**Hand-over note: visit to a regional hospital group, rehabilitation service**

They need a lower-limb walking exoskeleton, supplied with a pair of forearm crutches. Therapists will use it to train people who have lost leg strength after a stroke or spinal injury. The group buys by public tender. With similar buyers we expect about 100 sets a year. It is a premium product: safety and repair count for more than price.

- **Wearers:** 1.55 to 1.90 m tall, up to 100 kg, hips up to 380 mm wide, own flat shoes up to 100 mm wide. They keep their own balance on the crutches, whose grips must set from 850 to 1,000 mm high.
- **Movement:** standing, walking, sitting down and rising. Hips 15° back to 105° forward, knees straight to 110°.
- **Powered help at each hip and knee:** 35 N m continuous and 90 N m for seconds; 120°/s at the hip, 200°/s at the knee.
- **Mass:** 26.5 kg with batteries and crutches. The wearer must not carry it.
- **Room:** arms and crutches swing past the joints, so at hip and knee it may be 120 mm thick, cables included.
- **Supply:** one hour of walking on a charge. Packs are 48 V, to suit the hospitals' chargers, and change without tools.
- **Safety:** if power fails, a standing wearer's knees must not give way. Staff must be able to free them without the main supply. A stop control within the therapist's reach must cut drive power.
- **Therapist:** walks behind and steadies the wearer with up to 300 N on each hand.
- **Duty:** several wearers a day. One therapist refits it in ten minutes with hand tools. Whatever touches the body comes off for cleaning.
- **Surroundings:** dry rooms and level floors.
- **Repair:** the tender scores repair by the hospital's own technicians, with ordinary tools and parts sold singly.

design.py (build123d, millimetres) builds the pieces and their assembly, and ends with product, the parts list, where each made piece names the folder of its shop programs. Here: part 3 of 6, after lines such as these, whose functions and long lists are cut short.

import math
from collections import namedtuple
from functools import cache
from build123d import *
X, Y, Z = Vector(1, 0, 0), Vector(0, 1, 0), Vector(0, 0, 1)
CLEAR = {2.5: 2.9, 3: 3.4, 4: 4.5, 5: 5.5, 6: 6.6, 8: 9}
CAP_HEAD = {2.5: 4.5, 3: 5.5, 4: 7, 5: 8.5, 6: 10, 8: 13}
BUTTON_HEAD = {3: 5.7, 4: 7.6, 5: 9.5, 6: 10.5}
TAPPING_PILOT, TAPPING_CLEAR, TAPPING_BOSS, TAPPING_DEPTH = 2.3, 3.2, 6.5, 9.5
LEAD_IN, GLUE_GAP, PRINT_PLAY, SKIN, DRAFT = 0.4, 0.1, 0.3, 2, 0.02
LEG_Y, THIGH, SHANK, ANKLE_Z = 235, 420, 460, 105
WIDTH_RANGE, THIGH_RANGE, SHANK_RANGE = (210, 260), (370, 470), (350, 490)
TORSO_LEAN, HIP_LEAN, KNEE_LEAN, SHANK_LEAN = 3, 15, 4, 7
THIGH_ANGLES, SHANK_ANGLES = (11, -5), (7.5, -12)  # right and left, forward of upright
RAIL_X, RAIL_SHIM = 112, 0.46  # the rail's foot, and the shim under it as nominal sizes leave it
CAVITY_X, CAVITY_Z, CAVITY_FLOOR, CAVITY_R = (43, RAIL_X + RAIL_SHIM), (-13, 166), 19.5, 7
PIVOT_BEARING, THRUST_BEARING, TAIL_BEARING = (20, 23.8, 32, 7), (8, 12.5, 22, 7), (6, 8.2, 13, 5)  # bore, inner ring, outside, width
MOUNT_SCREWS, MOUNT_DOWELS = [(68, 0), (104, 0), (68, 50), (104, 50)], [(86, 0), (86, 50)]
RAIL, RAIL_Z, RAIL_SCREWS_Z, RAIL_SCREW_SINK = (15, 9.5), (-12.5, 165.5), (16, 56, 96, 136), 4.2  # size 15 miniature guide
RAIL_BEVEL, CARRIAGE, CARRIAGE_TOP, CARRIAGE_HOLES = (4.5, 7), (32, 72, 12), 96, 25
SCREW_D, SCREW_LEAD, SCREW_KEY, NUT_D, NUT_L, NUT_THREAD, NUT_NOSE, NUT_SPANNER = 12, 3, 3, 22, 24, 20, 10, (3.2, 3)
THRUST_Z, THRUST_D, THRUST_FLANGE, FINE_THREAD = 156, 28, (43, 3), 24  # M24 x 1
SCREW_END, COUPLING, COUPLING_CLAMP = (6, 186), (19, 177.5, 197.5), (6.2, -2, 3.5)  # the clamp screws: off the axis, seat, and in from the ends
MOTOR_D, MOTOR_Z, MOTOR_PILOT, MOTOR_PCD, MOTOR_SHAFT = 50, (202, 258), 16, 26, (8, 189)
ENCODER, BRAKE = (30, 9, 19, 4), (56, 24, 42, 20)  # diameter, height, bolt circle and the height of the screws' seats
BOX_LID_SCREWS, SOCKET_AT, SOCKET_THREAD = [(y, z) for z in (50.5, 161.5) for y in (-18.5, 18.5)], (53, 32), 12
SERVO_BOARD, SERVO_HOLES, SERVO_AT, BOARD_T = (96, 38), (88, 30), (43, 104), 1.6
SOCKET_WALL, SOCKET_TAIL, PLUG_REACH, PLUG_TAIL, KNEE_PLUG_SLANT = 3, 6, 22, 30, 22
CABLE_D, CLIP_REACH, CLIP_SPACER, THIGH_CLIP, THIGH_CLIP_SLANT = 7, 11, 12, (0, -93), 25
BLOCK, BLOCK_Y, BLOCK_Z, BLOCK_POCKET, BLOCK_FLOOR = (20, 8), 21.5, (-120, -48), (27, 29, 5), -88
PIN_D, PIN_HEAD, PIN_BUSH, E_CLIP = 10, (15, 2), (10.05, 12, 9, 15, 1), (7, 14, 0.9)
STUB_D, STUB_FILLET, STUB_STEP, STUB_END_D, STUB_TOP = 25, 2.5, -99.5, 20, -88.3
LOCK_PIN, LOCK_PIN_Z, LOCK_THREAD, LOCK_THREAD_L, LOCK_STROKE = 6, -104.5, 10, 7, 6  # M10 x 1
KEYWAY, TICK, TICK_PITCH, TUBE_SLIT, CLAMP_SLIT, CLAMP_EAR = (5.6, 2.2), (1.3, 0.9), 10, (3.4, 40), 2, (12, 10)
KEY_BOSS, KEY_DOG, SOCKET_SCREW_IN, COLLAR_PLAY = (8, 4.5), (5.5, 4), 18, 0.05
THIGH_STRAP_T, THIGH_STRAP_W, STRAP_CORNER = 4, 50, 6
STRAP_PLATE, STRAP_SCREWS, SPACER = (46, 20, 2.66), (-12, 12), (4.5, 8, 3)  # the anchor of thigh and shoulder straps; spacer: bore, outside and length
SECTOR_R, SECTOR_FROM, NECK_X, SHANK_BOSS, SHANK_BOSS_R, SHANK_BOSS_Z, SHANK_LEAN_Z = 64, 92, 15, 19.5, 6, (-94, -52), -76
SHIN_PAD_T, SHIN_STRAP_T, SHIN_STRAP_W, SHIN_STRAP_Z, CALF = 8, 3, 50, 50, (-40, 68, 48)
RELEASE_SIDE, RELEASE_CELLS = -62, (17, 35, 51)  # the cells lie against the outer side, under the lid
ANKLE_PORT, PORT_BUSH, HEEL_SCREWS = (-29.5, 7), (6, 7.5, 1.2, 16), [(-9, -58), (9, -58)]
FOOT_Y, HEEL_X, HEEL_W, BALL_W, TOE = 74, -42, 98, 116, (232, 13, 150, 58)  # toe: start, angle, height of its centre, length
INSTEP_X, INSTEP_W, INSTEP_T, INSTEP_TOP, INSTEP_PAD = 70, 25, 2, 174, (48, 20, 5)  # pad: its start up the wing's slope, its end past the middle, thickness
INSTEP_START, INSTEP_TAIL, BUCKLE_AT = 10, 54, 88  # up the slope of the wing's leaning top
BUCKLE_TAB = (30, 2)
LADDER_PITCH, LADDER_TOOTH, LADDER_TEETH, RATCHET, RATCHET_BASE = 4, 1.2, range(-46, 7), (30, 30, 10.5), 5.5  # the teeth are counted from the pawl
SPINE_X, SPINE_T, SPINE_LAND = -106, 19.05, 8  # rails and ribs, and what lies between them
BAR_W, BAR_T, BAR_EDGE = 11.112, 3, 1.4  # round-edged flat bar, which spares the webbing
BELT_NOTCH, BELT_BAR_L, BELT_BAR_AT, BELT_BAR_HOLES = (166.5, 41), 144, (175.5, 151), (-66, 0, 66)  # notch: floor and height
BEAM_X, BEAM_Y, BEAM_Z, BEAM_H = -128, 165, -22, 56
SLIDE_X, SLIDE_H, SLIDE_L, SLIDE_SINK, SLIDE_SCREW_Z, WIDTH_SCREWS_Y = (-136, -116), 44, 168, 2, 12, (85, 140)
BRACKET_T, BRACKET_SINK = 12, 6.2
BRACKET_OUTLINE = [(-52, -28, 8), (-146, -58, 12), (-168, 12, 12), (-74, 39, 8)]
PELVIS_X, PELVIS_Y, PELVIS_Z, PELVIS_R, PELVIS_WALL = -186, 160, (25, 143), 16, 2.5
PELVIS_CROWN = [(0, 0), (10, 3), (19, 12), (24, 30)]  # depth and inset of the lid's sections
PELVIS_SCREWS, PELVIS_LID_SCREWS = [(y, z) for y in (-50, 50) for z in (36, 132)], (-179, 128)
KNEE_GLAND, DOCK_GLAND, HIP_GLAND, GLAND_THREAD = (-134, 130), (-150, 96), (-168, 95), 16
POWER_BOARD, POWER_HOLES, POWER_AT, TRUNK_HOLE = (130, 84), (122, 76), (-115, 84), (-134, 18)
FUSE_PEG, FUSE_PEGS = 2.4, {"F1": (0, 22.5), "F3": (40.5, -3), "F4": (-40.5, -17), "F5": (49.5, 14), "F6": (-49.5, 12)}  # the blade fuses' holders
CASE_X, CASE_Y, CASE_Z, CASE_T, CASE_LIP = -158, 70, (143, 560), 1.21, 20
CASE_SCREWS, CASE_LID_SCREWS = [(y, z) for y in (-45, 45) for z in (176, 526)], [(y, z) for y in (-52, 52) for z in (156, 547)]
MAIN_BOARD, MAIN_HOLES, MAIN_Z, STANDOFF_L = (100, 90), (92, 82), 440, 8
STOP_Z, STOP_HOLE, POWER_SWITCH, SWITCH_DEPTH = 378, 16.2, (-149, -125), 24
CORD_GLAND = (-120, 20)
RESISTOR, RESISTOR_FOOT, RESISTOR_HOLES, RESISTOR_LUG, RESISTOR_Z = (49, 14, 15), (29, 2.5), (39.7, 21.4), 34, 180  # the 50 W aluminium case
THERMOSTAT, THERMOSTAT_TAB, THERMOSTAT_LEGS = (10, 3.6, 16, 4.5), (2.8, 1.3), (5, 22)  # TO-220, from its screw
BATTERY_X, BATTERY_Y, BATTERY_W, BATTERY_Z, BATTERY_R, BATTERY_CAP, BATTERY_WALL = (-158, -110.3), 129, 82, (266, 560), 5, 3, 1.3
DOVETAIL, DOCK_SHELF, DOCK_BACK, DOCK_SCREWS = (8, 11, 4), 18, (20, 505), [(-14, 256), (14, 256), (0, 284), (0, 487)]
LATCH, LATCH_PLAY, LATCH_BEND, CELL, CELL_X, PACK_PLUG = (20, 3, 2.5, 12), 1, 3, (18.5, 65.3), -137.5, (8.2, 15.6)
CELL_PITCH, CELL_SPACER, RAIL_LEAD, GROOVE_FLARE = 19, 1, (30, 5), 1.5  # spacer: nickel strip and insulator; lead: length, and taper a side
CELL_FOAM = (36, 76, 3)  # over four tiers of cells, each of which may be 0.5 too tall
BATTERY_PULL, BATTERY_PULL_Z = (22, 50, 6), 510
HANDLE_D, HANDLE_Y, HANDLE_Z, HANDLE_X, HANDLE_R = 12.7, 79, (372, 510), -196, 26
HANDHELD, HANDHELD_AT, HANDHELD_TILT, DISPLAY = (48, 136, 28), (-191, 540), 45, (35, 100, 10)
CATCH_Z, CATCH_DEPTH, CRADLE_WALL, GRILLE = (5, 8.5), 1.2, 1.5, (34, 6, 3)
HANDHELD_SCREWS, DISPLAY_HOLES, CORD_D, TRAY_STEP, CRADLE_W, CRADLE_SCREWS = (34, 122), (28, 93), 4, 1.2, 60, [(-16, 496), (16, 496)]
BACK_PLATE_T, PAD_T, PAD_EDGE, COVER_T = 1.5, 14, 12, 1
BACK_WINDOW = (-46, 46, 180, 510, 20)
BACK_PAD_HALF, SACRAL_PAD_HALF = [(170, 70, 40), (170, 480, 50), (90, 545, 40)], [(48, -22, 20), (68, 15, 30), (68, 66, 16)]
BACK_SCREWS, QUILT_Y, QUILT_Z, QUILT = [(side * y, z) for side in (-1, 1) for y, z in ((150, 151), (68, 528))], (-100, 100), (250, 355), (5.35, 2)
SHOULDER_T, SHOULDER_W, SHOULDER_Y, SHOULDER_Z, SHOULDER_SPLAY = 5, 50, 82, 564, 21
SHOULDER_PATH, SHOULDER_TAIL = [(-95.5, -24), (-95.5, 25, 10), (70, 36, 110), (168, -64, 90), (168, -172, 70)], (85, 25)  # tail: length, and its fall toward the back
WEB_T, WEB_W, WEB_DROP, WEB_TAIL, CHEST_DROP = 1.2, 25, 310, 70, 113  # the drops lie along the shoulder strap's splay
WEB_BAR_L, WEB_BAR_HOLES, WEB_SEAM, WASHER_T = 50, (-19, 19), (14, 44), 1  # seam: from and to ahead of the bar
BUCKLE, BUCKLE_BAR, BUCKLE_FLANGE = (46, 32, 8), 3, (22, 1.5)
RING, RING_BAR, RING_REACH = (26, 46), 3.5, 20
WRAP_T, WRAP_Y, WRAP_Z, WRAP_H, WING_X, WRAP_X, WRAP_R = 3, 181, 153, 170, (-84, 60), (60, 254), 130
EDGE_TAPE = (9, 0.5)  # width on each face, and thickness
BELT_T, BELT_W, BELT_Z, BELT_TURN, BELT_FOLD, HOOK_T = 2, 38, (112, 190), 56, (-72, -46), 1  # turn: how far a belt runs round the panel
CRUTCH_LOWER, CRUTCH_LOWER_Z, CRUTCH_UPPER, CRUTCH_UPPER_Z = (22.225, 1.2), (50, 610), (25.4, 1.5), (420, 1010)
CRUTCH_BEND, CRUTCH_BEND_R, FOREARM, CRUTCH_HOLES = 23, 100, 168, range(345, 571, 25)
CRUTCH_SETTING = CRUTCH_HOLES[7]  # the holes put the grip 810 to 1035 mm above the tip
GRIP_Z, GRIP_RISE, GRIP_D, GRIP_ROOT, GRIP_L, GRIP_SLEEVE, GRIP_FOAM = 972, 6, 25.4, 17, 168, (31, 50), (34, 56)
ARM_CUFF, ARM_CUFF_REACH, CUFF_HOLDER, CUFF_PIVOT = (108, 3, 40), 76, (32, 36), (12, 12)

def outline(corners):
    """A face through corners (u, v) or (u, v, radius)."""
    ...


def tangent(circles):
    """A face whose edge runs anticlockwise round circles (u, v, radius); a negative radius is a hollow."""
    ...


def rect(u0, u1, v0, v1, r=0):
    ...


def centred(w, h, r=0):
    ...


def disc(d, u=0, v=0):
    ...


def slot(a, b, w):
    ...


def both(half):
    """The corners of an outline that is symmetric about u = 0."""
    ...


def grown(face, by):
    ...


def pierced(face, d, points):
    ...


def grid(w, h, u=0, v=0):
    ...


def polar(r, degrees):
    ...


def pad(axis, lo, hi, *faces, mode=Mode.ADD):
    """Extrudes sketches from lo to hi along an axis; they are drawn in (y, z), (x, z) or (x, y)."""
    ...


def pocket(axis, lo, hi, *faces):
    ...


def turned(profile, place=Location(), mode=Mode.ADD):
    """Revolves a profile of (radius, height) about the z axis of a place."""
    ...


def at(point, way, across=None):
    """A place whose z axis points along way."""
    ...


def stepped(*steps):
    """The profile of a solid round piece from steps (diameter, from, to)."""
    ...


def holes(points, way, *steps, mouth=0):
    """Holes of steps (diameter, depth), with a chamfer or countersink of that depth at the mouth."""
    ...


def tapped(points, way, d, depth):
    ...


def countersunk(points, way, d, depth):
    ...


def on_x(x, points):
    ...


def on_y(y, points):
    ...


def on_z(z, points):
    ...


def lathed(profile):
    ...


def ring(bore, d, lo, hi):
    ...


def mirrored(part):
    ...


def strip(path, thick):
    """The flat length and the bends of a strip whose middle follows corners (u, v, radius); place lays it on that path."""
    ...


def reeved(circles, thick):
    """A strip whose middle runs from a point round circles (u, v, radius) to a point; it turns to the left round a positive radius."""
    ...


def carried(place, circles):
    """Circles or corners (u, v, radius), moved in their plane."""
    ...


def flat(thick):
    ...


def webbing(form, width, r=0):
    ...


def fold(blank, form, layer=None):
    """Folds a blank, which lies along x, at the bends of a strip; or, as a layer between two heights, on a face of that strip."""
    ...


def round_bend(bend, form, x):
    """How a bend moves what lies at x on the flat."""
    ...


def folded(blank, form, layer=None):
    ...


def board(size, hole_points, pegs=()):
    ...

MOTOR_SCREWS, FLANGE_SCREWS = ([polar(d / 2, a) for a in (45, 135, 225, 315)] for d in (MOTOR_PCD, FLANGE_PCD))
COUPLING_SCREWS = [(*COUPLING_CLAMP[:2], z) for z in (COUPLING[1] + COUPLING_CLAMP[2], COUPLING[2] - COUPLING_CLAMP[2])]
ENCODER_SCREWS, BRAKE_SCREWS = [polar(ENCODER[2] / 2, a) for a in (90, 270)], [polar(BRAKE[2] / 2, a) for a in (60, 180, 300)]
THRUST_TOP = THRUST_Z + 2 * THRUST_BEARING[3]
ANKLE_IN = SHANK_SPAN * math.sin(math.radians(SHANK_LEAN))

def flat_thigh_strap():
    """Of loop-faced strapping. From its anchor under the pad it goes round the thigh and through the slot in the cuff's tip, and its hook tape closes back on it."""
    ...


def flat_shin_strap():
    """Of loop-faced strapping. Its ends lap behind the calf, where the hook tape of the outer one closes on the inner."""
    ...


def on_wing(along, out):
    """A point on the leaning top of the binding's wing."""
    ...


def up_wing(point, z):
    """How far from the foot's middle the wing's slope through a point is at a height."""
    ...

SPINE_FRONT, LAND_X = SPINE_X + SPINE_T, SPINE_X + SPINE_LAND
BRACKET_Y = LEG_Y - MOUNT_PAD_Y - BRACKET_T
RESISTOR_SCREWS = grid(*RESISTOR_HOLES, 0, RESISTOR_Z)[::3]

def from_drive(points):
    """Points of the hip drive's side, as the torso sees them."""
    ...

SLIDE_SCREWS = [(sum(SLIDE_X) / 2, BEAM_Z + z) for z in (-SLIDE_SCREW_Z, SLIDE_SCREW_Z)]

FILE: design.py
def make_width_slide():
    end, travel = BRACKET_Y + SLIDE_SINK, [y - LEG_Y for y in WIDTH_RANGE]
    with BuildPart() as slide:
        pad("X", *SLIDE_X, rect(end - SLIDE_L, end, -SLIDE_H / 2, SLIDE_H / 2))
        pocket("X", *SLIDE_X, slot((WIDTH_SCREWS_Y[0] - travel[1] + 0.2, 0), (WIDTH_SCREWS_Y[1] - travel[0] - 0.2, 0), 8.5))
        pocket("X", SLIDE_X[0] + 9, SLIDE_X[1], rect(end - SLIDE_L + 6, end - 26, 7 - SLIDE_H / 2, SLIDE_H / 2 - 7, 9))
        ticks = [Pos(WIDTH_SCREWS_Y[1] + y, side * (SLIDE_H / 2 - 2)) * centred(TICK[0], 14, 0.64) for y in range(travel[0], travel[1] + 1, TICK_PITCH) for side in (-1, 1)]
        pocket("X", SLIDE_X[0], SLIDE_X[0] + 0.3, *ticks)
        tapped([(x, end, z - BEAM_Z) for x, z in SLIDE_SCREWS], -Y, 8, 18)
    return slide.part

@cache
def make_left_hip_bracket():
    outer = BRACKET_Y + BRACKET_T
    with BuildPart() as bracket:
        pad("Y", BRACKET_Y, outer, outline(BRACKET_OUTLINE))
        pocket("Y", BRACKET_Y, BRACKET_Y + SLIDE_SINK, rect(SLIDE_X[0] - 0.05, SLIDE_X[1] + 0.05, BEAM_Z - SLIDE_H / 2 - 4, BEAM_Z + SLIDE_H / 2 + 4, 3.5))
        holes(on_y(BRACKET_Y, from_drive(MOUNT_SCREWS)), Y, (11, BRACKET_SINK), (CLEAR[6], BRACKET_T))
        holes(on_y(outer, from_drive(MOUNT_DOWELS)), -Y, (5.02, BRACKET_T), mouth=LEAD_IN)
        countersunk(on_y(outer, SLIDE_SCREWS), -Y, 8, BRACKET_T)
    return bracket.part


def make_right_hip_bracket():
    return mirrored(make_left_hip_bracket())


def make_handle():
    low, high = HANDLE_Z
    with BuildPart() as handle:
        with BuildLine() as path:
            FilletPolyline((SPINE_X, 0, low), (HANDLE_X, 0, low), (HANDLE_X, 0, high), (SPINE_X, 0, high), radius=HANDLE_R)
        with BuildSketch(Plane((SPINE_X, 0, low), z_dir=-X)):
            Circle(HANDLE_D / 2)
        sweep(path=path.line)
        tapped([(SPINE_X, 0, z) for z in HANDLE_Z], -X, 6, 15)
    return handle.part


# ======================================================================== housings of the torso
def pelvis_section(inset):
    return rect(inset - PELVIS_Y, PELVIS_Y - inset, PELVIS_Z[0] + inset, PELVIS_Z[1] - inset, max(PELVIS_R - inset, 10))


def on_pelvis(x, y, up):
    """A point on the housing's drafted roof (1) or floor (-1), and the way out there."""
    return Vector(x, y, PELVIS_Z[up > 0] - up * DRAFT * (x - PELVIS_X)), Vector(DRAFT, 0, up).normalized()


GLANDS = [on_pelvis(x, side * y, up) for (x, y), up in ((HIP_GLAND, -1), (KNEE_GLAND, 1), (DOCK_GLAND, 1)) for side in (-1, 1)]
LID_SEATS = [on_pelvis(PELVIS_LID_SCREWS[0], side * PELVIS_LID_SCREWS[1], up) for up in (-1, 1) for side in (-1, 1)]
SWITCH_SEAT = on_pelvis(*POWER_SWITCH, -1)
PELVIS_PORTS = [*((*port, GLAND_THREAD + 0.5) for port in (*GLANDS, SWITCH_SEAT)), (*on_pelvis(TRUNK_HOLE[0], 0, 1), 25), *((*lid, TAPPING_CLEAR) for lid in LID_SEATS)]
POWER_POSTS = grid(*POWER_HOLES, 0, POWER_AT[1])


def pelvic_form(wall):
    """The housing's drafted outside, or with a wall its room."""
    with BuildPart() as form:
        extrude(Plane.YZ.offset(PELVIS_X) * pelvis_section(wall), SPINE_X - PELVIS_X - wall, taper=math.degrees(math.atan(DRAFT)))
        fillet(form.edges().group_by(Axis.X)[-1], 4 - wall)
    return form.part


def pelvic_moulding():
    outside, room, floor = pelvic_form(0), pelvic_form(PELVIS_WALL), SPINE_X - PELVIS_WALL
    with BuildPart() as moulding:
        add(outside)
        add(room, mode=Mode.SUBTRACT)
        for point in on_x(POWER_AT[0], POWER_POSTS):
            turned([(0, 0), (2.8, 0), (3, floor - POWER_AT[0]), (0, floor - POWER_AT[0])], at(point, X))
        holes(on_x(POWER_AT[0], POWER_POSTS), X, (TAPPING_PILOT, 7))
        holes(on_x(SPINE_X, PELVIS_SCREWS), -X, (CLEAR[4], PELVIS_WALL))
    return moulding.part


def make_pelvic_housing():
    moulding = pelvic_moulding()
    with BuildPart() as housing:
        add(moulding)
        for point, out, d in PELVIS_PORTS:
            holes([point + out], -out, (d, PELVIS_WALL + 2))
    return housing.part


def make_pelvic_lid():
    with BuildPart() as lid:
        loft([Plane.YZ.offset(PELVIS_X - depth) * pelvis_section(inset) for depth, inset in PELVIS_CROWN])
        loft([Plane.YZ.offset(PELVIS_X - depth * 0.88 + 0.1) * pelvis_section(inset + PELVIS_WALL) for depth, inset in PELVIS_CROWN], mode=Mode.SUBTRACT)
        for point, out in LID_SEATS:
            s, z = -round(out.Z), PELVIS_Z[out.Z > 0]
            lug = [(PELVIS_X - 5, 1.6), (PELVIS_X, 1.6), (PELVIS_X, PELVIS_WALL + 0.1), (point.X + 5, PELVIS_WALL + 0.34), (point.X + 5, 12), (PELVIS_X + 2, 12)]
            pad("Y", point.Y - 6, point.Y + 6, outline([(x, z + s * depth) for x, depth in lug]))
            holes([point], -out, (TAPPING_PILOT, 13))
    return lid.part


def make_power_board():
    with BuildPart() as piece:
        add(board(POWER_BOARD, grid(*POWER_HOLES), [(-60.3, -10), (60.3, -10)]))
        holes(on_z(0, FUSE_PEGS.values()), Z, (FUSE_PEG, BOARD_T))
    return piece.part


def make_processor_board():
    return board(MAIN_BOARD, grid(*MAIN_HOLES))


MAIN_POSTS = grid(*MAIN_HOLES, 0, MAIN_Z)


def flat_electronics_case():
    """Back, floor and roof with their lips, in one strip."""
    t, r = CASE_T, 1.5 * CASE_T
    rear, front, low, high = CASE_X + 1.5 * t, SPINE_X - t / 2, CASE_Z[0] + t / 2, CASE_Z[1] - t / 2
    form = strip([(rear, low + CASE_LIP), (rear, low, r), (front, low, r), (front, high, r), (rear, high, r), (rear, high - CASE_LIP)], t)
    floor, back, roof, lip = (bend.end - r for bend in form.bends)
    blank = rect(0, form.length, t + 1.6 - CASE_Y, CASE_Y - t - 1.6, 2)
    blank = pierced(blank, CLEAR[4], [(back + z - low, y) for y, z in CASE_SCREWS])
    blank = pierced(blank, CLEAR[3], [(back + z - low, y) for y, z in RESISTOR_SCREWS])
    blank = pierced(blank, 4.2, [(back + z - low, y) for y, z in MAIN_POSTS])  # for M3 standoffs
    blank = pierced(blank, 5.4, [(lip + high - z if z > STOP_Z else low + CASE_LIP - z, y) for y, z in CASE_LID_SCREWS])  # for M4 clinch nuts
    blank = pierced(blank, TRUNK_HOLE[1] + 3, [(floor + TRUNK_HOLE[0] - rear, 0)])
    return pierced(blank, 8, [(roof + front - CORD_GLAND[0], CORD_GLAND[1])]), form


def flat_case_lid():
    t, middle = CASE_T, sum(CASE_Z) / 2
    y, x = CASE_Y - t / 2, CASE_X + t / 2
    blank, form = webbing(strip([(SPINE_X - 0.5, -y), (x, -y, 1.5 * t), (x, y, 1.5 * t), (SPINE_X - 0.5, y)], t), CASE_Z[1] - CASE_Z[0] - 0.6, 2)
    across, pitch, vent = GRILLE
    grille = [(side * across + i * pitch, MAIN_Z + j * pitch) for side in (-1, 1) for i in (-1, 0, 1) for j in range(-2, 3)]  # for buzzer, status light and air
    for d, points in ((CLEAR[4], CASE_LID_SCREWS), (5.4, CRADLE_SCREWS), (STOP_HOLE, [(0, STOP_Z)]), (vent, grille)):
        blank = pierced(blank, d, [(form.length / 2 + y, middle - z) for y, z in points])
    return blank, form


def make_electronics_case():
    return folded(*flat_electronics_case())


def make_case_lid():
    return folded(*flat_case_lid())


def battery_section(inset):
    return rect(BATTERY_X[0] + inset, BATTERY_X[1] - inset, inset - BATTERY_W / 2, BATTERY_W / 2 - inset, BATTERY_R - min(inset, 3))


def dovetail(play, taper=0):
    neck, foot, depth = DOVETAIL[0] - taper, DOVETAIL[1] - taper, DOVETAIL[2]
    x = BATTERY_X[1] + 0.4
    return outline([(x, -neck - play), (x, neck + play), (x - depth - play, foot + 1.75 * play), (x - depth - play, -foot - 1.75 * play)])


SHELL_Z = BATTERY_Z[0] + SKIN, BATTERY_Z[1] - BATTERY_CAP
BATTERY_SCREWS = [(CELL_X + x, z) for z in (SHELL_Z[0] + 5, SHELL_Z[1] - 4) for x in (-10, 16)]
BATTERY_FRONT_SCREWS = [(BATTERY_X[1], side * (BATTERY_W / 2 - 15), BATTERY_SCREWS[-1][1]) for side in (-1, 1)]
CELLS_Z, TIER = SHELL_Z[0] + 12, CELL[1] + CELL_SPACER
CELLS_TOP = CELLS_Z + 4 * TIER + CELL_SPACER


def battery_room(play):
    _, foot, depth = DOVETAIL
    wall = BATTERY_WALL + play
    (back, front), half = BATTERY_X, BATTERY_W / 2 - wall
    r = BATTERY_R - wall + 0.3
    corners = [(back + wall, half, r), (front - wall, half, r), (front - wall, foot + wall + 0.6, 1), (front - depth - wall, foot + wall + 0.6, 1)]
    return outline([*corners, *((u, -v, r) for u, v, r in reversed(corners))])


def shell_section():
    return (battery_section(0) - battery_room(0) - dovetail(PRINT_PLAY)).face()


def battery_holes(points, inset, *steps):
    for side in (-1, 1):
        holes(on_y(side * (BATTERY_W / 2 - inset), points), Y * -side, *steps)


def make_battery_shell():
    with BuildPart() as shell:
        pad("Z", *SHELL_Z, shell_section())
        holes(BATTERY_FRONT_SCREWS, -X, (TAPPING_CLEAR, BATTERY_WALL))
        battery_holes(BATTERY_SCREWS, 0, (TAPPING_CLEAR, BATTERY_WALL))
    return shell.part


def make_battery_cap():
    with BuildPart() as cap:
        pad("Z", SHELL_Z[1], BATTERY_Z[1], battery_section(0))
        chamfer(cap.edges().group_by(Axis.Z)[-1], 0.6)
        pad("Z", CELLS_TOP + CELL_FOAM[2], SHELL_Z[1], battery_room(0.1) - Pos(CELL_X, 0) * centred(32, BATTERY_W - 24, 3))
        battery_holes(BATTERY_SCREWS[2:], BATTERY_WALL, (TAPPING_PILOT, TAPPING_DEPTH))
        holes(BATTERY_FRONT_SCREWS, -X, (TAPPING_PILOT, BATTERY_X[1] - CELL_X))
    return cap.part


def flat_cell_foam():
    """Takes up the cells' spread in height under the cap."""
    return centred(*CELL_FOAM[:2], 2), flat(CELL_FOAM[2])


def make_cell_foam():
    return folded(*flat_cell_foam())


def make_battery_base():
    with BuildPart() as base:
        pad("Z", BATTERY_Z[0], SHELL_Z[0], battery_section(0) - dovetail(PRINT_PLAY) - Pos(CELL_X, 0) * centred(PACK_PLUG[0] + 4.4, PACK_PLUG[1] + 4.4))
        loft([Pos(0, 0, BATTERY_Z[0]) * dovetail(GROOVE_FLARE), Pos(0, 0, SHELL_Z[0]) * dovetail(PRINT_PLAY)], mode=Mode.SUBTRACT)
        pad("Z", SHELL_Z[0], CELLS_Z, battery_room(0.1) - Pos(CELL_X, 0) * centred(32, BATTERY_W - 24, 3))
        battery_holes(BATTERY_SCREWS[:2], BATTERY_WALL, (TAPPING_PILOT, TAPPING_DEPTH))
    return base.part


def make_battery_pull():
    """A raised grip between two low ends on the pack's outer side, for the fingers that lift it."""
    w, length, h = BATTERY_PULL
    with BuildPart() as pull:
        pad("Z", 0, h / 2, centred(w - 2, length, 2))
        pad("X", -w / 2, w / 2, outline(both([(length / 2 - 9, 0), (length / 2 - 9, h, 2)])))
    return pull.part


def make_battery_shelf():
    seat = BATTERY_Z[0]
    with BuildPart() as shelf:
        pad("Z", seat - DOCK_SHELF, seat, rect(BATTERY_X[0], SPINE_X, -BATTERY_W / 2, BATTERY_W / 2, BATTERY_R))
        pad("X", BATTERY_X[0] - 1, SPINE_X, outline(both([(DOCK_BACK[0] + 2, seat - DOCK_SHELF), (BATTERY_W / 2, seat - 4), (BATTERY_W / 2, seat)])), mode=Mode.INTERSECT)
        pocket("Z", seat - DOCK_SHELF, seat, Pos(CELL_X, 0) * centred(PACK_PLUG[0] + 0.2, PACK_PLUG[1] + 0.2))
        pocket("Z", seat - 3, seat, Pos(CELL_X, 0) * centred(PACK_PLUG[0] + 4.2, PACK_PLUG[1] + 10.2))
        holes(on_x(SPINE_X, DOCK_SCREWS[:2]), -X, (CLEAR[4], 3), (8.4, SPINE_X - BATTERY_X[0]))
    return shelf.part


def make_battery_rail():
    seat, top, (half, rail_top) = *BATTERY_Z, DOCK_BACK
    wide, t, barb, tab = LATCH
    face = BATTERY_X[1] + 0.3
    with BuildPart() as rail:
        pad("Z", seat, rail_top, rect(face, SPINE_X, -half, half))
        loft([Pos(0, 0, z) * dovetail(0, taper) for z, taper in ((seat, 0), (rail_top - RAIL_LEAD[0], 0), (rail_top, RAIL_LEAD[1]))], ruled=True)
        pad("Y", -wide, wide, outline([(face, rail_top), (face + t, rail_top), (face + t, top + tab), (face, top + tab), (face - barb, top + LATCH_PLAY + 2),
                                       (face - barb, top + LATCH_PLAY), (face, top + LATCH_PLAY)]))
        holes(on_x(SPINE_X, DOCK_SCREWS[2:]), -X, (CLEAR[4], 3), (8.4, 10))
    return rail.part


def handheld_half(side):
    """The handheld unit's tray (-1) or face (1), parted at z = 0."""
    w, length, h = HANDHELD
    with BuildPart() as half:
        step = TRAY_STEP * (side < 0)
        pad("Z", 0, h / 2, centred(w - 2 * step, length - 2 * step, 10 - step))
        fillet(half.edges().group_by(Axis.Z)[-1], 4)
        pocket("Z", 0, h / 2 - SKIN, centred(w - 2 * SKIN - 1 - step, length - 2 * SKIN - 1 - step, 7.5))
        pad("Z", 0, h / 2 - SKIN, *(disc(9, *p) for p in grid(*HANDHELD_SCREWS)))
        holes([(0, length / 2, 0)], -Y, (CORD_D, 2 * SKIN))
        if side > 0:
            holes(on_z(0, grid(*HANDHELD_SCREWS)), Z, (TAPPING_PILOT, TAPPING_DEPTH))
            pad("Z", h / 2 - DISPLAY[2], h / 2 - SKIN, *(disc(TAPPING_BOSS, *p) for p in grid(*DISPLAY_HOLES)))
            holes(on_z(h / 2 - DISPLAY[2], grid(*DISPLAY_HOLES)), Z, (TAPPING_PILOT, 7))
            pocket("Z", *CATCH_Z, *(Pos(x) * centred(2 * CATCH_DEPTH, CRADLE_W + 0.6) for x in (-w / 2, w / 2)))
            pocket("Z", 0, h / 2, centred(DISPLAY[0] - 7.4, DISPLAY[1] - 15.4, 1))
        else:
            holes(on_z(0, grid(*HANDHELD_SCREWS)), Z, (TAPPING_CLEAR, SKIN), (6.2, h / 2))
    return half.part


def make_handheld_face():
    return handheld_half(1)


def make_handheld_tray():
    return handheld_half(-1)


HANDHELD_PLACE = Pos(HANDHELD_AT[0], 0, HANDHELD_AT[1]) * Rot(0, -HANDHELD_TILT, 0)


def make_cradle():
    """A sprung trough whose barbs catch in the handheld unit's grooves; ramped both ways, they let go at a pull."""
    w, h, z = HANDHELD[0] / 2 + PRINT_PLAY, HANDHELD[2] / 2, CRADLE_SCREWS[0][1]
    lean, under, tip = Pos(*HANDHELD_AT) * Rot(0, 0, HANDHELD_TILT), CATCH_Z[0] - 0.2, CATCH_DEPTH - 0.1
    barb = [(w, under), (w - tip, under + tip), (w - tip, under + tip + 0.5), (w, CATCH_Z[1])]
    with BuildPart() as cradle:
        pad("Y", -CRADLE_W / 2, CRADLE_W / 2, lean * rect(-w - CRADLE_WALL, w + CRADLE_WALL, -h - SKIN, h, 1), rect(CASE_X - 3, CASE_X, z - 8, HANDHELD_AT[1] + 6),
            outline([(CASE_X, z + 10), (CASE_X, HANDHELD_AT[1] + 6), (HANDHELD_AT[0], HANDHELD_AT[1] - 20)]))
        pocket("Y", -CRADLE_W / 2, CRADLE_W / 2, lean * outline(both([(w, -h, 3), *barb, (w, h + 1)])))
        holes(on_x(CASE_X, CRADLE_SCREWS), -X, (CLEAR[4], 3))
    return cradle.part


# ======================================================================== soft goods of the torso
def cushion(half, inset, seams=False):
    """A pad's outside, or with an inset its foam."""
    top = PAD_T + COVER_T - inset
    with BuildPart() as body:
        pad("Z", 0, top, grown(outline(both(half)), -inset) if inset else outline(both(half)))
        fillet(body.edges().group_by(Axis.Z)[-1], PAD_EDGE + COVER_T - inset)
        if seams:
            r, depth = QUILT
            centre = PAD_T + COVER_T + r - depth
            pocket("Y", 0, 600, *(disc(2 * (r + inset), y, centre) for y in QUILT_Y))
            pocket("X", -200, 200, *(disc(2 * (r + inset), z, centre) for z in QUILT_Z))
    return body.part


def cushion_cover(half, seams=False):
    outside, foam = cushion(half, 0, seams), cushion(half, COVER_T, seams)
    with BuildPart() as cover:
        add(outside)
        add(foam, mode=Mode.SUBTRACT)
    return cover.part


def make_back_foam():
    return cushion(BACK_PAD_HALF, COVER_T, seams=True)


def make_back_cover():
    return cushion_cover(BACK_PAD_HALF, seams=True)


def make_sacral_foam():
    return cushion(SACRAL_PAD_HALF, COVER_T)


def make_sacral_cover():
    return cushion_cover(SACRAL_PAD_HALF)


def flat_back_plate():
    """Carries only the pads."""
    tongue = [*SACRAL_PAD_HALF[:2], (SACRAL_PAD_HALF[2][0], BACK_PAD_HALF[0][1], 10)]
    return pierced(outline(both(tongue + BACK_PAD_HALF)) - rect(*BACK_WINDOW), CLEAR[4], BACK_SCREWS), flat(BACK_PLATE_T)


SHOULDER_END = Pos(*SHOULDER_PATH[-1][:2]) * Rot(0, 0, SHOULDER_TAIL[1]) * Pos(-SHOULDER_TAIL[0], 0)
SHOULDER_BAR = SHOULDER_END * Pos(-BUCKLE[0], -(SHOULDER_T + BUCKLE[2]) / 2)
CHEST_X, (CHEST_Y, CHEST_Z, _) = SHOULDER_PATH[-1][0] + SHOULDER_T / 2, Vector(SHOULDER_Y, SHOULDER_Z) + Vector(polar(CHEST_DROP, SHOULDER_SPLAY - 90))
CHEST_BAR_Y, WEB_EYE = CHEST_Y - BUCKLE[0] - BUCKLE_FLANGE[0], (BUCKLE_BAR + WEB_T) / 2 + 0.1
BELT_OUT, BELT_EYE = WRAP_T / 2 + HOOK_T + BELT_T / 2, 3.4
PANEL_CORNER = Pos(WRAP_X[1] - WRAP_R, WRAP_Y - WRAP_R)
BELT_END = PANEL_CORNER * Rot(0, 0, -BELT_TURN) * Pos(0, WRAP_R + BELT_OUT)


def flat_shoulder_strap():
    form, half, end = strip([*SHOULDER_PATH, tuple(SHOULDER_END.position)], SHOULDER_T), SHOULDER_W / 2, -SHOULDER_PATH[0][1]
    blank = outline([(0, -half, end), (form.length, -half, 10), (form.length, half, 10), (0, half, end)])
    return pierced(blank, SPACER[1] + 0.4, [(end, v) for v in STRAP_SCREWS]), form


def flat_shoulder_web():
    """From a bar-tacked loop round its bar on the spine to the buckle's adjuster, with a tail to pull."""
    x, half, r = LAND_X + WEB_T / 2 + WEB_EYE, (BAR_W - BAR_T) / 2, 4
    run, under = SHOULDER_BAR.position - Vector(x, half - WEB_DROP), WEB_EYE - WEB_T - 0.4
    seam = carried(Pos(x, half - WEB_DROP) * Rot(0, 0, X.get_angle(run)), [(WEB_SEAM[1], under, 0), (WEB_SEAM[0], under - r, r)])
    loop = [(x, side * half - WEB_DROP, -WEB_EYE) for side in (-1, 1)]
    return webbing(reeved([*seam, *loop, *carried(SHOULDER_BAR, [(0, 0, -WEB_EYE), (-WEB_TAIL, -WEB_EYE, 0)])], WEB_T), WEB_W)


def flat_chest_web():
    height = BUCKLE[2] / 2
    return webbing(reeved([(-CHEST_Y - WEB_W / 2, WEB_T / 2, 0), (CHEST_BAR_Y - 30, WEB_T / 2 + 40, 40), (CHEST_BAR_Y, height, WEB_EYE), (CHEST_BAR_Y - WEB_TAIL, height + WEB_EYE, 0)], WEB_T), WEB_W)


def flat_wrap_wing():
    return rect(*WING_X, 10 - WRAP_H / 2, WRAP_H / 2 - 10, 12), flat(WRAP_T)


def flat_wrap_panel():
    """Of loop-faced cloth, on which the belts close anywhere."""
    (start, x), y = WRAP_X, WRAP_Y
    return webbing(strip([(start, -y), (x, -y, WRAP_R), (x, y, WRAP_R), (start, y)], WRAP_T), WRAP_H, 25)


def flat_wrap_belt():
    """Sewn to a loop at each end. One holds its pull ring; the other goes through a notch of the spine, behind which the belt bar is slid through it."""
    y, (turn, end), r = WRAP_Y + BELT_OUT, BELT_FOLD, 5
    inside, eye = y - BELT_T - WRAP_T, 1.5 * BELT_T + 0.1
    loop = [(SPINE_X - BAR_T - BELT_T / 2 + eye, v, -eye) for v in (BELT_BAR_AT[0] - (BAR_W - BAR_T) / 2, y - eye)]
    return webbing(reeved([(end, inside, 0), (turn, inside - r, r), *loop, *carried(PANEL_CORNER, [(0, 0, -WRAP_R - BELT_OUT)]),
                           *carried(BELT_END, [(RING_REACH, BELT_EYE, BELT_EYE), (RING_REACH - 10, BELT_T + 0.4 + r, -r), (0, BELT_T + 0.4, 0)])], BELT_T), BELT_W)


def make_back_plate():
    return folded(*flat_back_plate())


def make_shoulder_strap():
    return folded(*flat_shoulder_strap())


def make_wrap_wing():
    return folded(*flat_wrap_wing())


def make_wrap_panel():
    return folded(*flat_wrap_panel())


def make_wrap_belt():
    return folded(*flat_wrap_belt())


def make_shoulder_web():
    return folded(*flat_shoulder_web())


def anchor_bar(length, hole_places):
    with BuildPart() as bar:
        pad("X", -length / 2, length / 2, rect(-BAR_W / 2, BAR_W / 2, 0, BAR_T, BAR_EDGE))
        holes([(x, 0, 0) for x in hole_places], Z, (CLEAR[4], BAR_T))
    return bar.part


def make_belt_bar():
    return anchor_bar(BELT_BAR_L, BELT_BAR_HOLES)


def make_web_bar():
    return anchor_bar(WEB_BAR_L, WEB_BAR_HOLES)


def make_chest_web():
    return folded(*flat_chest_web())


# ======================================================================== crutches
CRUTCH_TOP = Pos(-CRUTCH_BEND_R, 0, CRUTCH_UPPER_Z[1]) * Rot(0, -CRUTCH_BEND, 0) * Pos(CRUTCH_BEND_R, 0, FOREARM)
GRIP = Pos(0, 0, GRIP_Z) * Rot(0, 90 - GRIP_RISE, 0)
HOLDER_BOLT_Z, CUFF_EAR_Y = -CUFF_HOLDER[1] / 2, (8.2, 13)


def make_crutch_leg():
    d, wall = CRUTCH_LOWER
    with BuildPart() as leg:
        turned(ring(d - 2 * wall, d, *CRUTCH_LOWER_Z))
        holes([(0, -d / 2, z) for z in CRUTCH_HOLES], Y, (5.2, d))
    return leg.part


def make_crutch_shaft():
    (d, wall), (low, high) = CRUTCH_UPPER, CRUTCH_UPPER_Z
    with BuildPart() as shaft:
        with BuildLine(Plane.XZ) as path:
            straight = Line((0, low), (0, high))
            bend = JernArc(straight @ 1, straight % 1, CRUTCH_BEND_R, CRUTCH_BEND)
            Line(bend @ 1, bend @ 1 + (bend % 1) * FOREARM)
        with BuildSketch(Plane.XY.offset(low)):
            Circle(d / 2)
            Circle(d / 2 - wall, mode=Mode.SUBTRACT)
        sweep(path=path.line)
        holes([(0, -d, CRUTCH_SETTING), (0, -d, GRIP_Z), (CRUTCH_TOP * Pos(0, -d, HOLDER_BOLT_Z)).position], Y, (5.2, 2 * d))
    return shaft.part


def make_grip_socket():
    d, h = GRIP_SLEEVE
    with BuildPart() as socket:
        pad("Z", GRIP_Z - h / 2, GRIP_Z + h / 2, tangent([(0, 0, d / 2), (d, -d / 2, 0), (d, d / 2, 0)]))
        split(bisect_by=Plane(GRIP).offset(GRIP_ROOT + 2), keep=Keep.BOTTOM)
        turned(stepped((d - 0.4, GRIP_ROOT, GRIP_FOAM[1])), GRIP)
        turned(stepped((GRIP_D + 2 * GLUE_GAP, GRIP_ROOT, GRIP_L)), GRIP, Mode.SUBTRACT)
        holes([(0, 0, GRIP_Z - h / 2)], Z, (CRUTCH_UPPER[0] + 0.2, h))
        holes([(0, -d, GRIP_Z)], Y, (5.2, 2 * d))
    return socket.part


def make_grip_tube():
    return lathed(ring(GRIP_D - 2 * CRUTCH_UPPER[1], GRIP_D, GRIP_ROOT, GRIP_L))


def grip_cap_profile():
    r, spigot = GRIP_FOAM[0] / 2, (GRIP_D - GLUE_GAP) / 2 - CRUTCH_UPPER[1]
    return [(0, -10), (spigot - LEAD_IN, -10), (spigot, -9), (spigot, 0), (r, 0), (r, 5), (r - 2, 7), (0, 7)]


def make_grip_cap():
    return lathed(grip_cap_profile())


def make_cuff_holder():
    d, h = CUFF_HOLDER
    with BuildPart() as holder:
        turned([(0, -h), (d / 2, -h), (d / 2, 3, 2), (0, 3)])
        pad("Y", 0.2 - CUFF_EAR_Y[0], CUFF_EAR_Y[0] - 0.2, tangent([(-12, 1, 0), (12, 1, 0), (*CUFF_PIVOT, 8)]))
        holes([(0, 0, -h)], Z, (CRUTCH_UPPER[0] + 0.2, h))
        holes([(0, -d, HOLDER_BOLT_Z)], Y, (12, d / 2 + 1), (5.2, 1.5 * d - 1), (12, 2 * d))
        holes(on_y(-d, [CUFF_PIVOT]), Y, (5.2, 2 * d))
    return holder.part


def make_arm_cuff():
    (d, t, h), (inner, outer) = ARM_CUFF, CUFF_EAR_Y
    with BuildPart() as cuff:
        pad("Z", -h / 2, h / 2, disc(d, ARM_CUFF_REACH))
        pad("Y", -outer, outer, tangent([(0, 0, 8), (28, -10, 0), (28, h / 2 - 2, 0)]))
        pocket("Y", -inner, inner, rect(-10, 12, -h, h))
        pocket("Z", -h / 2, h / 2, disc(d - 2 * t, ARM_CUFF_REACH), rect(ARM_CUFF_REACH, 2 * d, -12, 12))
        holes([(0, -outer, 0)], Y, (5.2, 2 * outer))
    return cuff.part


# ======================================================================== bought parts
def screw(head, d, length, key, top):
    """A screw from its head's profile, with a hexagon socket."""
    with BuildPart() as piece:
        turned([(0, -length), (0.39 * d, -length), (d / 2, 0.11 * d - length), *head, (0, top)])
        with BuildSketch(Plane.XY.offset(top)):
            RegularPolygon(key / 2, 6, major_radius=False)
        extrude(amount=-0.4 * d, mode=Mode.SUBTRACT)
    return piece.part


@cache
def cap_screw(d, length):
    r = CAP_HEAD[d] / 2
    return screw([(d / 2, 0), (r, 0), (r, 0.9 * d), (r - 0.09 * d, d)], d, length, {2.5: 2, 3: 2.5, 4: 3, 5: 4, 6: 5, 8: 6}[d], d)


@cache
def button_screw(d, length):
    r = BUTTON_HEAD[d] / 2
    return screw([(d / 2, 0), (r, 0), (r, 0.1 * d), (0.8 * r, 0.36 * d), (0.45 * r, 0.55 * d)], d, length, {3: 2, 4: 2.5, 5: 3, 6: 4}[d], 0.55 * d)


@cache
def flat_screw(d, length):
    return screw([(d / 2, -0.62 * d), (1.12 * d, 0)], d, length, {3: 2, 4: 2.5, 5: 3, 6: 4, 8: 5}[d], 0)


@cache
def set_screw(d, length):
    return screw([(d / 2, 0)], d, length, d / 2, 0)


@cache
def tapping_screw(length):
    with BuildPart() as piece:
        turned([(0, -length), (0.3, -length), (1.45, 2.3 - length), (1.45, 0), (2.75, 0), (2.75, 1.4), (1.8, 2.4), (0, 2.4)])
        pocket("Z", 1.2, 2.4, centred(3, 0.7), centred(0.7, 3))
    return piece.part


def hexagon(flats, lo, hi, mode=Mode.ADD):
    pad("Z", lo, hi, outline([polar(flats / math.sqrt(3), a) for a in range(0, 360, 60)]), mode=mode)


def hex_nut(d, flats, h, collar=0):
    with BuildPart() as nut:
        hexagon(flats, 0, h)
        if collar:
            turned(stepped((flats - 0.8, h, h + collar)))
        holes([(0, 0, 0)], Z, (d, h + collar))
    return nut.part


def key_screw(thread_length):
    with BuildPart() as piece:
        add(set_screw(8, thread_length))
        turned(stepped((KEY_DOG[0], -thread_length - KEY_DOG[1], 1 - thread_length)))
    return piece.part


def e_clip():
    groove, d, t = E_CLIP
    with BuildPart() as clip:
        turned(ring(groove, d, 0, t))
        pocket("Z", 0, t, outline([(0, -2.9), (d / 2, -3.1), (d / 2, 3.1), (0, 2.9)]))
    return clip.part


def clinch_nut(d, shank, body):
    return lathed([(d / 2, -0.9), (shank / 2, -0.9), (shank / 2, 0), (body / 2, 0), (body / 2, 2), (d / 2, 2)])


def dowel(d, length):
    return lathed([(0, 0), (d / 2 - 0.3, 0), (d / 2, 0.8), (d / 2, length - 0.8), (d / 2 - 0.3, length), (0, length)])


def inner_ring(size):
    return lathed(ring(size[0], size[1], 0, size[3]))


def outer_ring(size):
    return lathed(ring(size[1] + 0.5, size[2], 0, size[3]))


def flanged_bush(bore, d, length, flange, t, mouth=0):
    return lathed([(bore / 2, -length), (d / 2, -length), (d / 2, 0), (flange / 2, 0), (flange / 2, t), (bore / 2, t, mouth)])


def port_bush(bore):
    d, flange, t, length = PORT_BUSH
    return lathed([(bore / 2, -length), (d / 2 + 0.1, -length), (d / 2 + 0.1, 0), (flange / 2, 0), (flange / 2, t), (bore / 2, t)])


def grommet(bore, hole, lip):
    t = CASE_T
    return lathed([(bore / 2, -1.5), (lip / 2, -1.5), (lip / 2, 0), (hole / 2, 0), (hole / 2, t), (lip / 2, t), (lip / 2, t + 2), (bore / 2, t + 3)])


def ball_screw():
    """A key in its tail holds it while the locknut is tightened."""
    floor, tail = CAVITY_Z[0], CAVITY_Z[0] - TAIL_BEARING[3]
    with BuildPart() as piece:
        turned(stepped((TAIL_BEARING[0], tail, floor), (8, floor, floor + 1), (SCREW_D, floor + 1, THRUST_Z),
                       (THRUST_BEARING[0], THRUST_Z, THRUST_TOP + 6), (SCREW_END[0], THRUST_TOP + 6, SCREW_END[1])))
        hexagon(SCREW_KEY, tail, tail + 4, Mode.SUBTRACT)
    return piece.part


def ball_nut():
    bore = SCREW_D / 2 + 0.05
    with BuildPart() as nut:
        turned([(bore, -NUT_L), (NUT_D / 2, -NUT_L), (NUT_D / 2, 0), (NUT_THREAD / 2, 0), (NUT_THREAD / 2, NUT_NOSE), (bore, NUT_NOSE)])
        for side in (-1, 1):  # for a hook spanner
            holes([(0, side * NUT_D / 2, 5 - NUT_L)], Y * -side, NUT_SPANNER)
    return nut.part


def rail_section(play):
    x, (w, h) = RAIL_X, RAIL
    half = [(x, w / 2 + play), (x - h + 4.5, w / 2 + play), (x - h + 3, w / 2 - 1.2 + play), (x - h + 1.5, w / 2 + play), (x - h - play, w / 2 + play)]
    return outline([*half, *((u, -v) for u, v in reversed(half))])


def guide_rail():
    with BuildPart() as rail:
        pad("Z", *RAIL_Z, rail_section(0))
        for z, inward in zip(RAIL_Z, (1, -1)):  # the foot's ends clear the cavity's corners
            pocket("Y", -RAIL[0], RAIL[0], outline([(RAIL_X, z), (RAIL_X - RAIL_BEVEL[0], z), (RAIL_X, z + inward * RAIL_BEVEL[1])]))
        holes([(RAIL_X, 0, z) for z in RAIL_SCREWS_Z], -X, (4, 8))
    return rail.part


def guide_carriage():
    w, length, h = CARRIAGE
    with BuildPart() as carriage:
        pad("Z", -length / 2, length / 2, rect(CARRIAGE_TOP, CARRIAGE_TOP + h, -w / 2, w / 2) - rail_section(0.04))
        holes(on_x(CARRIAGE_TOP, grid(CARRIAGE_HOLES, CARRIAGE_HOLES)), X, (3, 5.5))
    return carriage.part

def motor_stator():
    (face, back), bore = MOTOR_Z, MOTOR_SHAFT[0] / 2 + 0.03
    with BuildPart() as stator:
        turned([(bore, face - 2), (MOTOR_PILOT / 2, face - 2), (MOTOR_PILOT / 2, face), (MOTOR_D / 2, face, 1), (MOTOR_D / 2, back, 2), (bore, back), (bore, back - 8),
                (13, back - 8), (13, face + 9), (bore, face + 9)])
        holes(on_z(face, MOTOR_SCREWS), Z, (3, 6))
        holes(on_z(back, BRAKE_SCREWS), -Z, (3, 6))
        holes(on_z(back, ENCODER_SCREWS), -Z, (2.5, 6))
    return stator.part


def motor_rotor(tail):
    (face, back), (d, tip) = MOTOR_Z, MOTOR_SHAFT
    return lathed(stepped((d, tip, face + 9.1), (25, face + 9.1, back - 8.1), (d, back - 8.1, back + tail - 2)))


def encoder():
    d, h, _, grip = ENCODER
    with BuildPart() as piece:
        turned([(4.1, 0), (d / 2, 0), (d / 2, h, 1.5), (0, h), (0, h - 1.5), (4.1, h - 1.5)])
        holes(on_z(0, ENCODER_SCREWS), Z, (CLEAR[2.5], grip), (5, h))
    return piece.part


def brake():
    (d, h, _, grip), bore = BRAKE, MOTOR_SHAFT[0] / 2 + 0.05
    with BuildPart() as piece:
        turned([(bore, 0), (d / 2, 0, 1), (d / 2, h, 3), (bore, h)])
        holes(on_z(0, BRAKE_SCREWS), Z, (CLEAR[3], grip), (6, h))
        holes(on_z(h, ENCODER_SCREWS), -Z, (2.5, 6))
    return piece.part


def coupling():
    (d, lo, hi), jaw = COUPLING, -COUPLING_CLAMP[1]
    middle = (lo + hi) / 2
    with BuildPart() as piece:
        turned([(SCREW_END[0] / 2, lo), (d / 2, lo), (d / 2, middle - 2), (d / 2 - 1.5, middle), (d / 2, middle + 2), (d / 2, hi), (MOTOR_SHAFT[0] / 2, hi),
                (MOTOR_SHAFT[0] / 2, middle), (SCREW_END[0] / 2, middle)])
        pocket("Y", -0.4, 0.4, rect(0, d, lo, middle - 2.5), rect(0, d, middle + 2.5, hi))
        holes(COUPLING_SCREWS, -Y, (CAP_HEAD[2.5] + 0.3, d))
        holes(COUPLING_SCREWS, Y, (CLEAR[2.5], jaw), (2.5, d))
    return piece.part


def slab(w, length, t):
    with BuildPart() as piece:
        pad("Z", 0, t, centred(w, length))
    return piece.part


def bus_socket():
    with BuildPart() as socket:
        turned(stepped((SOCKET_THREAD, -SOCKET_TAIL, 11)))
        hexagon(15, 0, 2.5)
    return socket.part


def bus_plug():
    """An angled M12 plug whose cable leaves along x."""
    with BuildPart() as plug:
        turned([(SOCKET_THREAD / 2, 3), (8, 3), (8, 13), (7, 13), (7, PLUG_REACH + 7, 4), (0, PLUG_REACH + 7), (0, 11), (SOCKET_THREAD / 2, 11)])
        turned([(0, 0), (6, 0), (6, 14), (4.5, PLUG_TAIL), (0, PLUG_TAIL)], at((0, 0, PLUG_REACH), X))
    return plug.part


def cable_clip():
    """A P-clip on z = 0; the cable runs along y."""
    r = CABLE_D / 2 + 1.2
    with BuildPart() as clip:
        pad("Y", -4.5, 4.5, rect(-4.5, CLIP_REACH, 0, 2), disc(2 * r, CLIP_REACH, r - 0.1))
        pocket("Y", -4.5, 4.5, disc(CABLE_D, CLIP_REACH, r - 0.1))
        holes([(0, 0, 0)], Z, (CLEAR[3], 2))
    return clip.part


def gland():
    with BuildPart() as piece:
        turned([(0, -8), (8, -8), (8, 0), (7.6, 0), (7.6, 5.5), (10.6, 5.5), (10.6, 19), (7.6, 25), (0, 25)])
        hexagon(19, 0, 3.5)
        holes([(0, 0, -8)], Z, (11, 20), (CABLE_D + 0.2, 33))
    return piece.part


def lock_body():
    with BuildPart() as body:
        turned(stepped((LOCK_THREAD, -LOCK_THREAD_L, 0)))
        hexagon(12, 0, 5)
        holes([(0, 0, 5)], -Z, (LOCK_PIN + 0.04, LOCK_THREAD_L + 5))
    return body.part


def lock_pin():
    tip = STUB_D / 2 - BLOCK[0] - LOCK_STROKE + 1
    return lathed([(0, tip), (2.4, tip), (LOCK_PIN / 2, tip + 1), (LOCK_PIN / 2, 5), (6.5, 5), (5, 11), (9, 14), (9, 18, 2), (0, 18)])


def push_button():
    with BuildPart() as button:
        turned(stepped((9.5, -12, -SKIN), (7, -SKIN, 3), (4, 3, 8)))
        pad("Z", -16, -12, rect(-3, -1, -0.3, 0.3), rect(1, 3, -0.3, 0.3))
    return button.part


def latching_button():
    return lathed([(0, -SWITCH_DEPTH), (7.5, -SWITCH_DEPTH), (7.5, -10), (8, -10), (8, 0), (11, 0), (11, 2), (9, 2), (9, 5, 1.5), (0, 5)])


def ladder_tooth():
    return outline([(0.5, -0.5), (0.5, LADDER_TOOTH), (LADDER_PITCH - 0.5, 0), (LADDER_PITCH - 0.5, -0.5)])


def instep_strap():
    """A ladder strap, sewn to the inner wing and toothed from there on. The ratchet on the outer wing draws the loop in from 430 to 255 mm."""
    start, end = on_wing(INSTEP_START, INSTEP_T / 2), on_wing(INSTEP_TAIL, BUCKLE_TAB[1] + RATCHET_BASE + INSTEP_T / 2)
    near, far = (up_wing(p, INSTEP_TOP) for p in (start, end))
    blank, form = webbing(strip([(-start.X, start.Y), (-near, INSTEP_TOP, 12), (far, INSTEP_TOP, 12), (end.X, end.Y)], INSTEP_T), INSTEP_W, 3)
    pawl = form.length - (BUCKLE_AT - INSTEP_TAIL)
    teeth = [round_bend(form.bends[0], form, x) * round_bend(form.bends[1], form, x) * Pos(x, 0, INSTEP_T) for x in (pawl + k * LADDER_PITCH for k in LADDER_TEETH)]
    with BuildPart() as strap:
        fold(blank, form)
        extrude([place * Plane.XZ.location * ladder_tooth() for place in teeth], INSTEP_W / 2 - 3, both=True)
    return form.place * strap.part


def ratchet_buckle():
    """The strap runs along y under the pawl; the round lever draws it in, or lifts the pawl."""
    w, length, h = RATCHET
    roof = RATCHET_BASE + INSTEP_T + LADDER_TOOTH + 0.2
    with BuildPart() as buckle:
        pad("Z", 0, h, centred(w, length, 2))
        pad("Z", h - 1, h + 3, disc(38, 8) - disc(16, 13))
        pocket("Y", -length, length, rect(-INSTEP_W / 2 - 0.2, INSTEP_W / 2 + 0.2, RATCHET_BASE, roof))
        pad("Z", RATCHET_BASE + INSTEP_T, roof, centred(INSTEP_W - 6, 1))
        holes([(0, 0, 0)], Z, (4, RATCHET_BASE))
    return buckle.part


def d_ring():
    (length, w), r = RING, RING_BAR / 2
    with BuildPart() as piece:
        pad("Z", -r, r, outline([(-r, -w / 2, 5), (-r, w / 2, 5), (length - r, w / 2, 20), (length - r, -w / 2, 20)]))
        pocket("Z", -r, r, outline([(r, 2 * r - w / 2, 0.4), (r, w / 2 - 2 * r, 0.4), (length - 3 * r, w / 2 - 2 * r, 20 - 2 * r), (length - 3 * r, 2 * r - w / 2, 20 - 2 * r)]))
        fillet(piece.faces().filter_by(Plane.XY).edges(), 0.3)
    return piece.part


def strap_buckle():
    """A side-release buckle about its adjuster's bar, with a flange that is sewn down."""
    (length, w, h), (flange, t) = BUCKLE, BUCKLE_FLANGE
    with BuildPart() as buckle:
        pad("Z", -h / 2, h / 2, rect(-7, length, -w / 2, w / 2, 3))
        pad("Z", -h / 2, t - h / 2, rect(length - 4, length + flange, -w / 2, w / 2, 3))
        pocket("Y", -WEB_W / 2 - 0.5, WEB_W / 2 + 0.5, rect(-8, 5, -h, h) - disc(BUCKLE_BAR) - rect(-8, -4, WEB_EYE + WEB_T / 2, h))
        pocket("Z", -h / 2, h / 2, *(disc(18, 0.6 * length, side * (w / 2 + 4)) for side in (-1, 1)))
        pocket("Z", h / 2 - 1, h / 2, rect(13, 14, -w, w))
    return buckle.part


def hook_tape():
    r = WRAP_R + WRAP_T / 2
    with BuildPart() as tape:
        revolve(Plane.YZ.location * rect(r, r + HOOK_T, -BELT_W / 2, BELT_W / 2), -Axis.Z, BELT_TURN)
    return tape.part


def edge_tape():
    """Bound round the belly panel's edge."""
    (blank, form), (w, t) = flat_wrap_panel(), EDGE_TAPE
    with BuildPart() as tape:
        fold((grown(blank, t) - grown(blank, -w)).face(), form, (-t, WRAP_T + t))
        add(make_wrap_panel(), mode=Mode.SUBTRACT)
    return tape.part


def strap_hooks(form, width, start, layer):
    """Hook tape on a strap, from a place on its flat to its end."""
    return folded(rect(start, form.length, -width / 2, width / 2, STRAP_CORNER), form, layer)


def thigh_hook_tape():
    form = flat_thigh_strap()[1]
    return strap_hooks(form, THIGH_STRAP_W, form.bends[-2].start - STRAP_CORNER - 1, (-HOOK_T, 0))


def shin_hook_tape():
    form = flat_shin_strap()[1]
    return strap_hooks(form, SHIN_STRAP_W, form.bends[-2].end + 1, (SHIN_STRAP_T, SHIN_STRAP_T + HOOK_T))


def cell_pack():
    """Four tiers of 18650 cells on their protection board, with the socket underneath."""
    d, bottom, row = CELL[0], BATTERY_Z[0], polar(CELL_PITCH, 30)[0]
    cells = [disc(d, CELL_X - row / 2, CELL_PITCH * (k - 1.5)) for k in range(4)] + [disc(d, CELL_X + row / 2, CELL_PITCH * (k - 1)) for k in range(3)]
    with BuildPart() as pack:
        pad("Z", CELLS_Z, CELLS_Z + 4 * TIER, *cells)
        for z in (CELLS_Z + k * TIER for k in range(5)):
            pad("Z", z, z + CELL_SPACER, Pos(CELL_X, 0) * centred(row + CELL_PITCH + 2, 4 * CELL_PITCH + 2.8, 6))
        pad("Z", bottom + SKIN, CELLS_Z, Pos(CELL_X, 0) * centred(31.6, BATTERY_W - 24.4, 3))
        pad("Z", bottom, bottom + SKIN, Pos(CELL_X, 0) * centred(PACK_PLUG[0] + 4, PACK_PLUG[1] + 4))
        pocket("Z", bottom, bottom + 8, Pos(CELL_X, 0) * centred(PACK_PLUG[0] + 0.1, PACK_PLUG[1] + 0.1))
    return pack.part


def release_cells():
    d, length, across = RELEASE_CELLS
    with BuildPart() as pack:
        pad("Y", 0, length, slot((0, (d - across) / 2), (0, (across - d) / 2), d))
    return pack.part


def brake_resistor():
    (length, w, h), (wide, t) = RESISTOR, RESISTOR_FOOT
    with BuildPart() as resistor:
        pad("Z", 0, t, pierced(centred(length, wide), 3.2, grid(*RESISTOR_HOLES)[1:3]))
        pad("X", -length / 2, length / 2, outline(both([(w / 2, 0), (w / 2, h, 4)])))
        pad("X", -RESISTOR_LUG - 1, RESISTOR_LUG + 1, disc(2, 0, h / 2))
    return resistor.part


def thermostat():
    (w, start, end, h), (lip, t), (pitch, tip) = THERMOSTAT, THERMOSTAT_TAB, THERMOSTAT_LEGS
    with BuildPart() as piece:
        pad("Z", 0, t, pierced(rect(-w / 2, w / 2, -lip, end), 3.6, [(0, 0)]))
        pad("Z", t, h, rect(-w / 2, w / 2, start, end))
        pad("Y", end, tip, *(Pos(side * pitch / 2, h / 2) * centred(1.2, 0.6) for side in (-1, 1)))
    return piece.part


def dock_plug():
    with BuildPart() as plug:
        pad("Z", -DOCK_SHELF, 8, centred(*PACK_PLUG))
        pad("Z", -3, 0, centred(PACK_PLUG[0] + 4, PACK_PLUG[1] + 10))
    return plug.part


def display_module():
    w, length, h = DISPLAY
    with BuildPart() as module:
        pad("Z", -BOARD_T, 0, pierced(centred(w, length), TAPPING_CLEAR, grid(*DISPLAY_HOLES)))
        pad("Z", 0, h - 1, centred(w - 8, length - 16, 1))
        pad("Z", 0, h + 0.5, *(disc(7, x, y) for x in (-6, 6) for y in (-35, -25, -15)))
    return module.part


# ======================================================================== where each copy sits
Copy = namedtuple("Copy", "name unit body place")
Leg = namedtuple("Leg", "side hand hip knee shank tube ankle foot sole")
Drive = namedtuple("Drive", "name side kind hand frame crank fixed moving rise box lug pin")
COPIES = {}
HIP_Z = ANKLE_Z + THIGH * math.cos(math.radians(THIGH_ANGLES[0])) + SHANK * math.cos(math.radians(SHANK_ANGLES[0]))
TORSO = Pos(0, 0, HIP_Z) * Rot(0, TORSO_LEAN, 0)
OVER, ABOUT = {1: Location(), -1: Rot(180, 0, 0)}, {1: Location(), -1: Rot(0, 0, 180)}  # how the left side takes the right side's pieces


def spot(frame, *point):
    return (frame * Pos(Vector(*point))).position


def way(frame, *direction):
    return spot(frame, Vector(*direction).normalized()) - frame.position


def seat(frame, points, direction, hand=1, across=None):
    """Places in a frame, mirrored across its middle for the other hand."""
    flip = lambda v: Vector(Vector(v).X, hand * Vector(v).Y, Vector(v).Z)
    return [frame * at(flip(p), flip(direction), across and flip(across)) for p in points]


def put(unit, body, table):
    for piece, places in table.items():
        for place in places if isinstance(places, list) else [places]:
            known = COPIES.setdefault(piece, [])
            known.append(Copy(f"{piece}-{len(known) + 1}", unit, body, place))


def leg_frames(side, hand, thigh_angle, shank_angle):
    hip = Pos(0, -hand * LEG_Y, HIP_Z) * Rot(0, -thigh_angle, 0)
    knee = hip * Pos(0, 0, -THIGH)
    shank = knee * Rot(0, thigh_angle - shank_angle, 0)
    tube = shank * Pos(0, 0, SHANK_LEAN_Z) * Rot(hand * SHANK_LEAN, 0, 0) * Pos(0, 0, -SHANK_LEAN_Z)
    ankle = shank * Pos(0, hand * ANKLE_IN, -SHANK)
    foot = ankle * Rot(0, shank_angle, 0)
    return Leg(side, hand, hip, knee, shank, tube, ankle, foot, foot * Pos(0, hand * FOOT_Y, -ANKLE_Z))
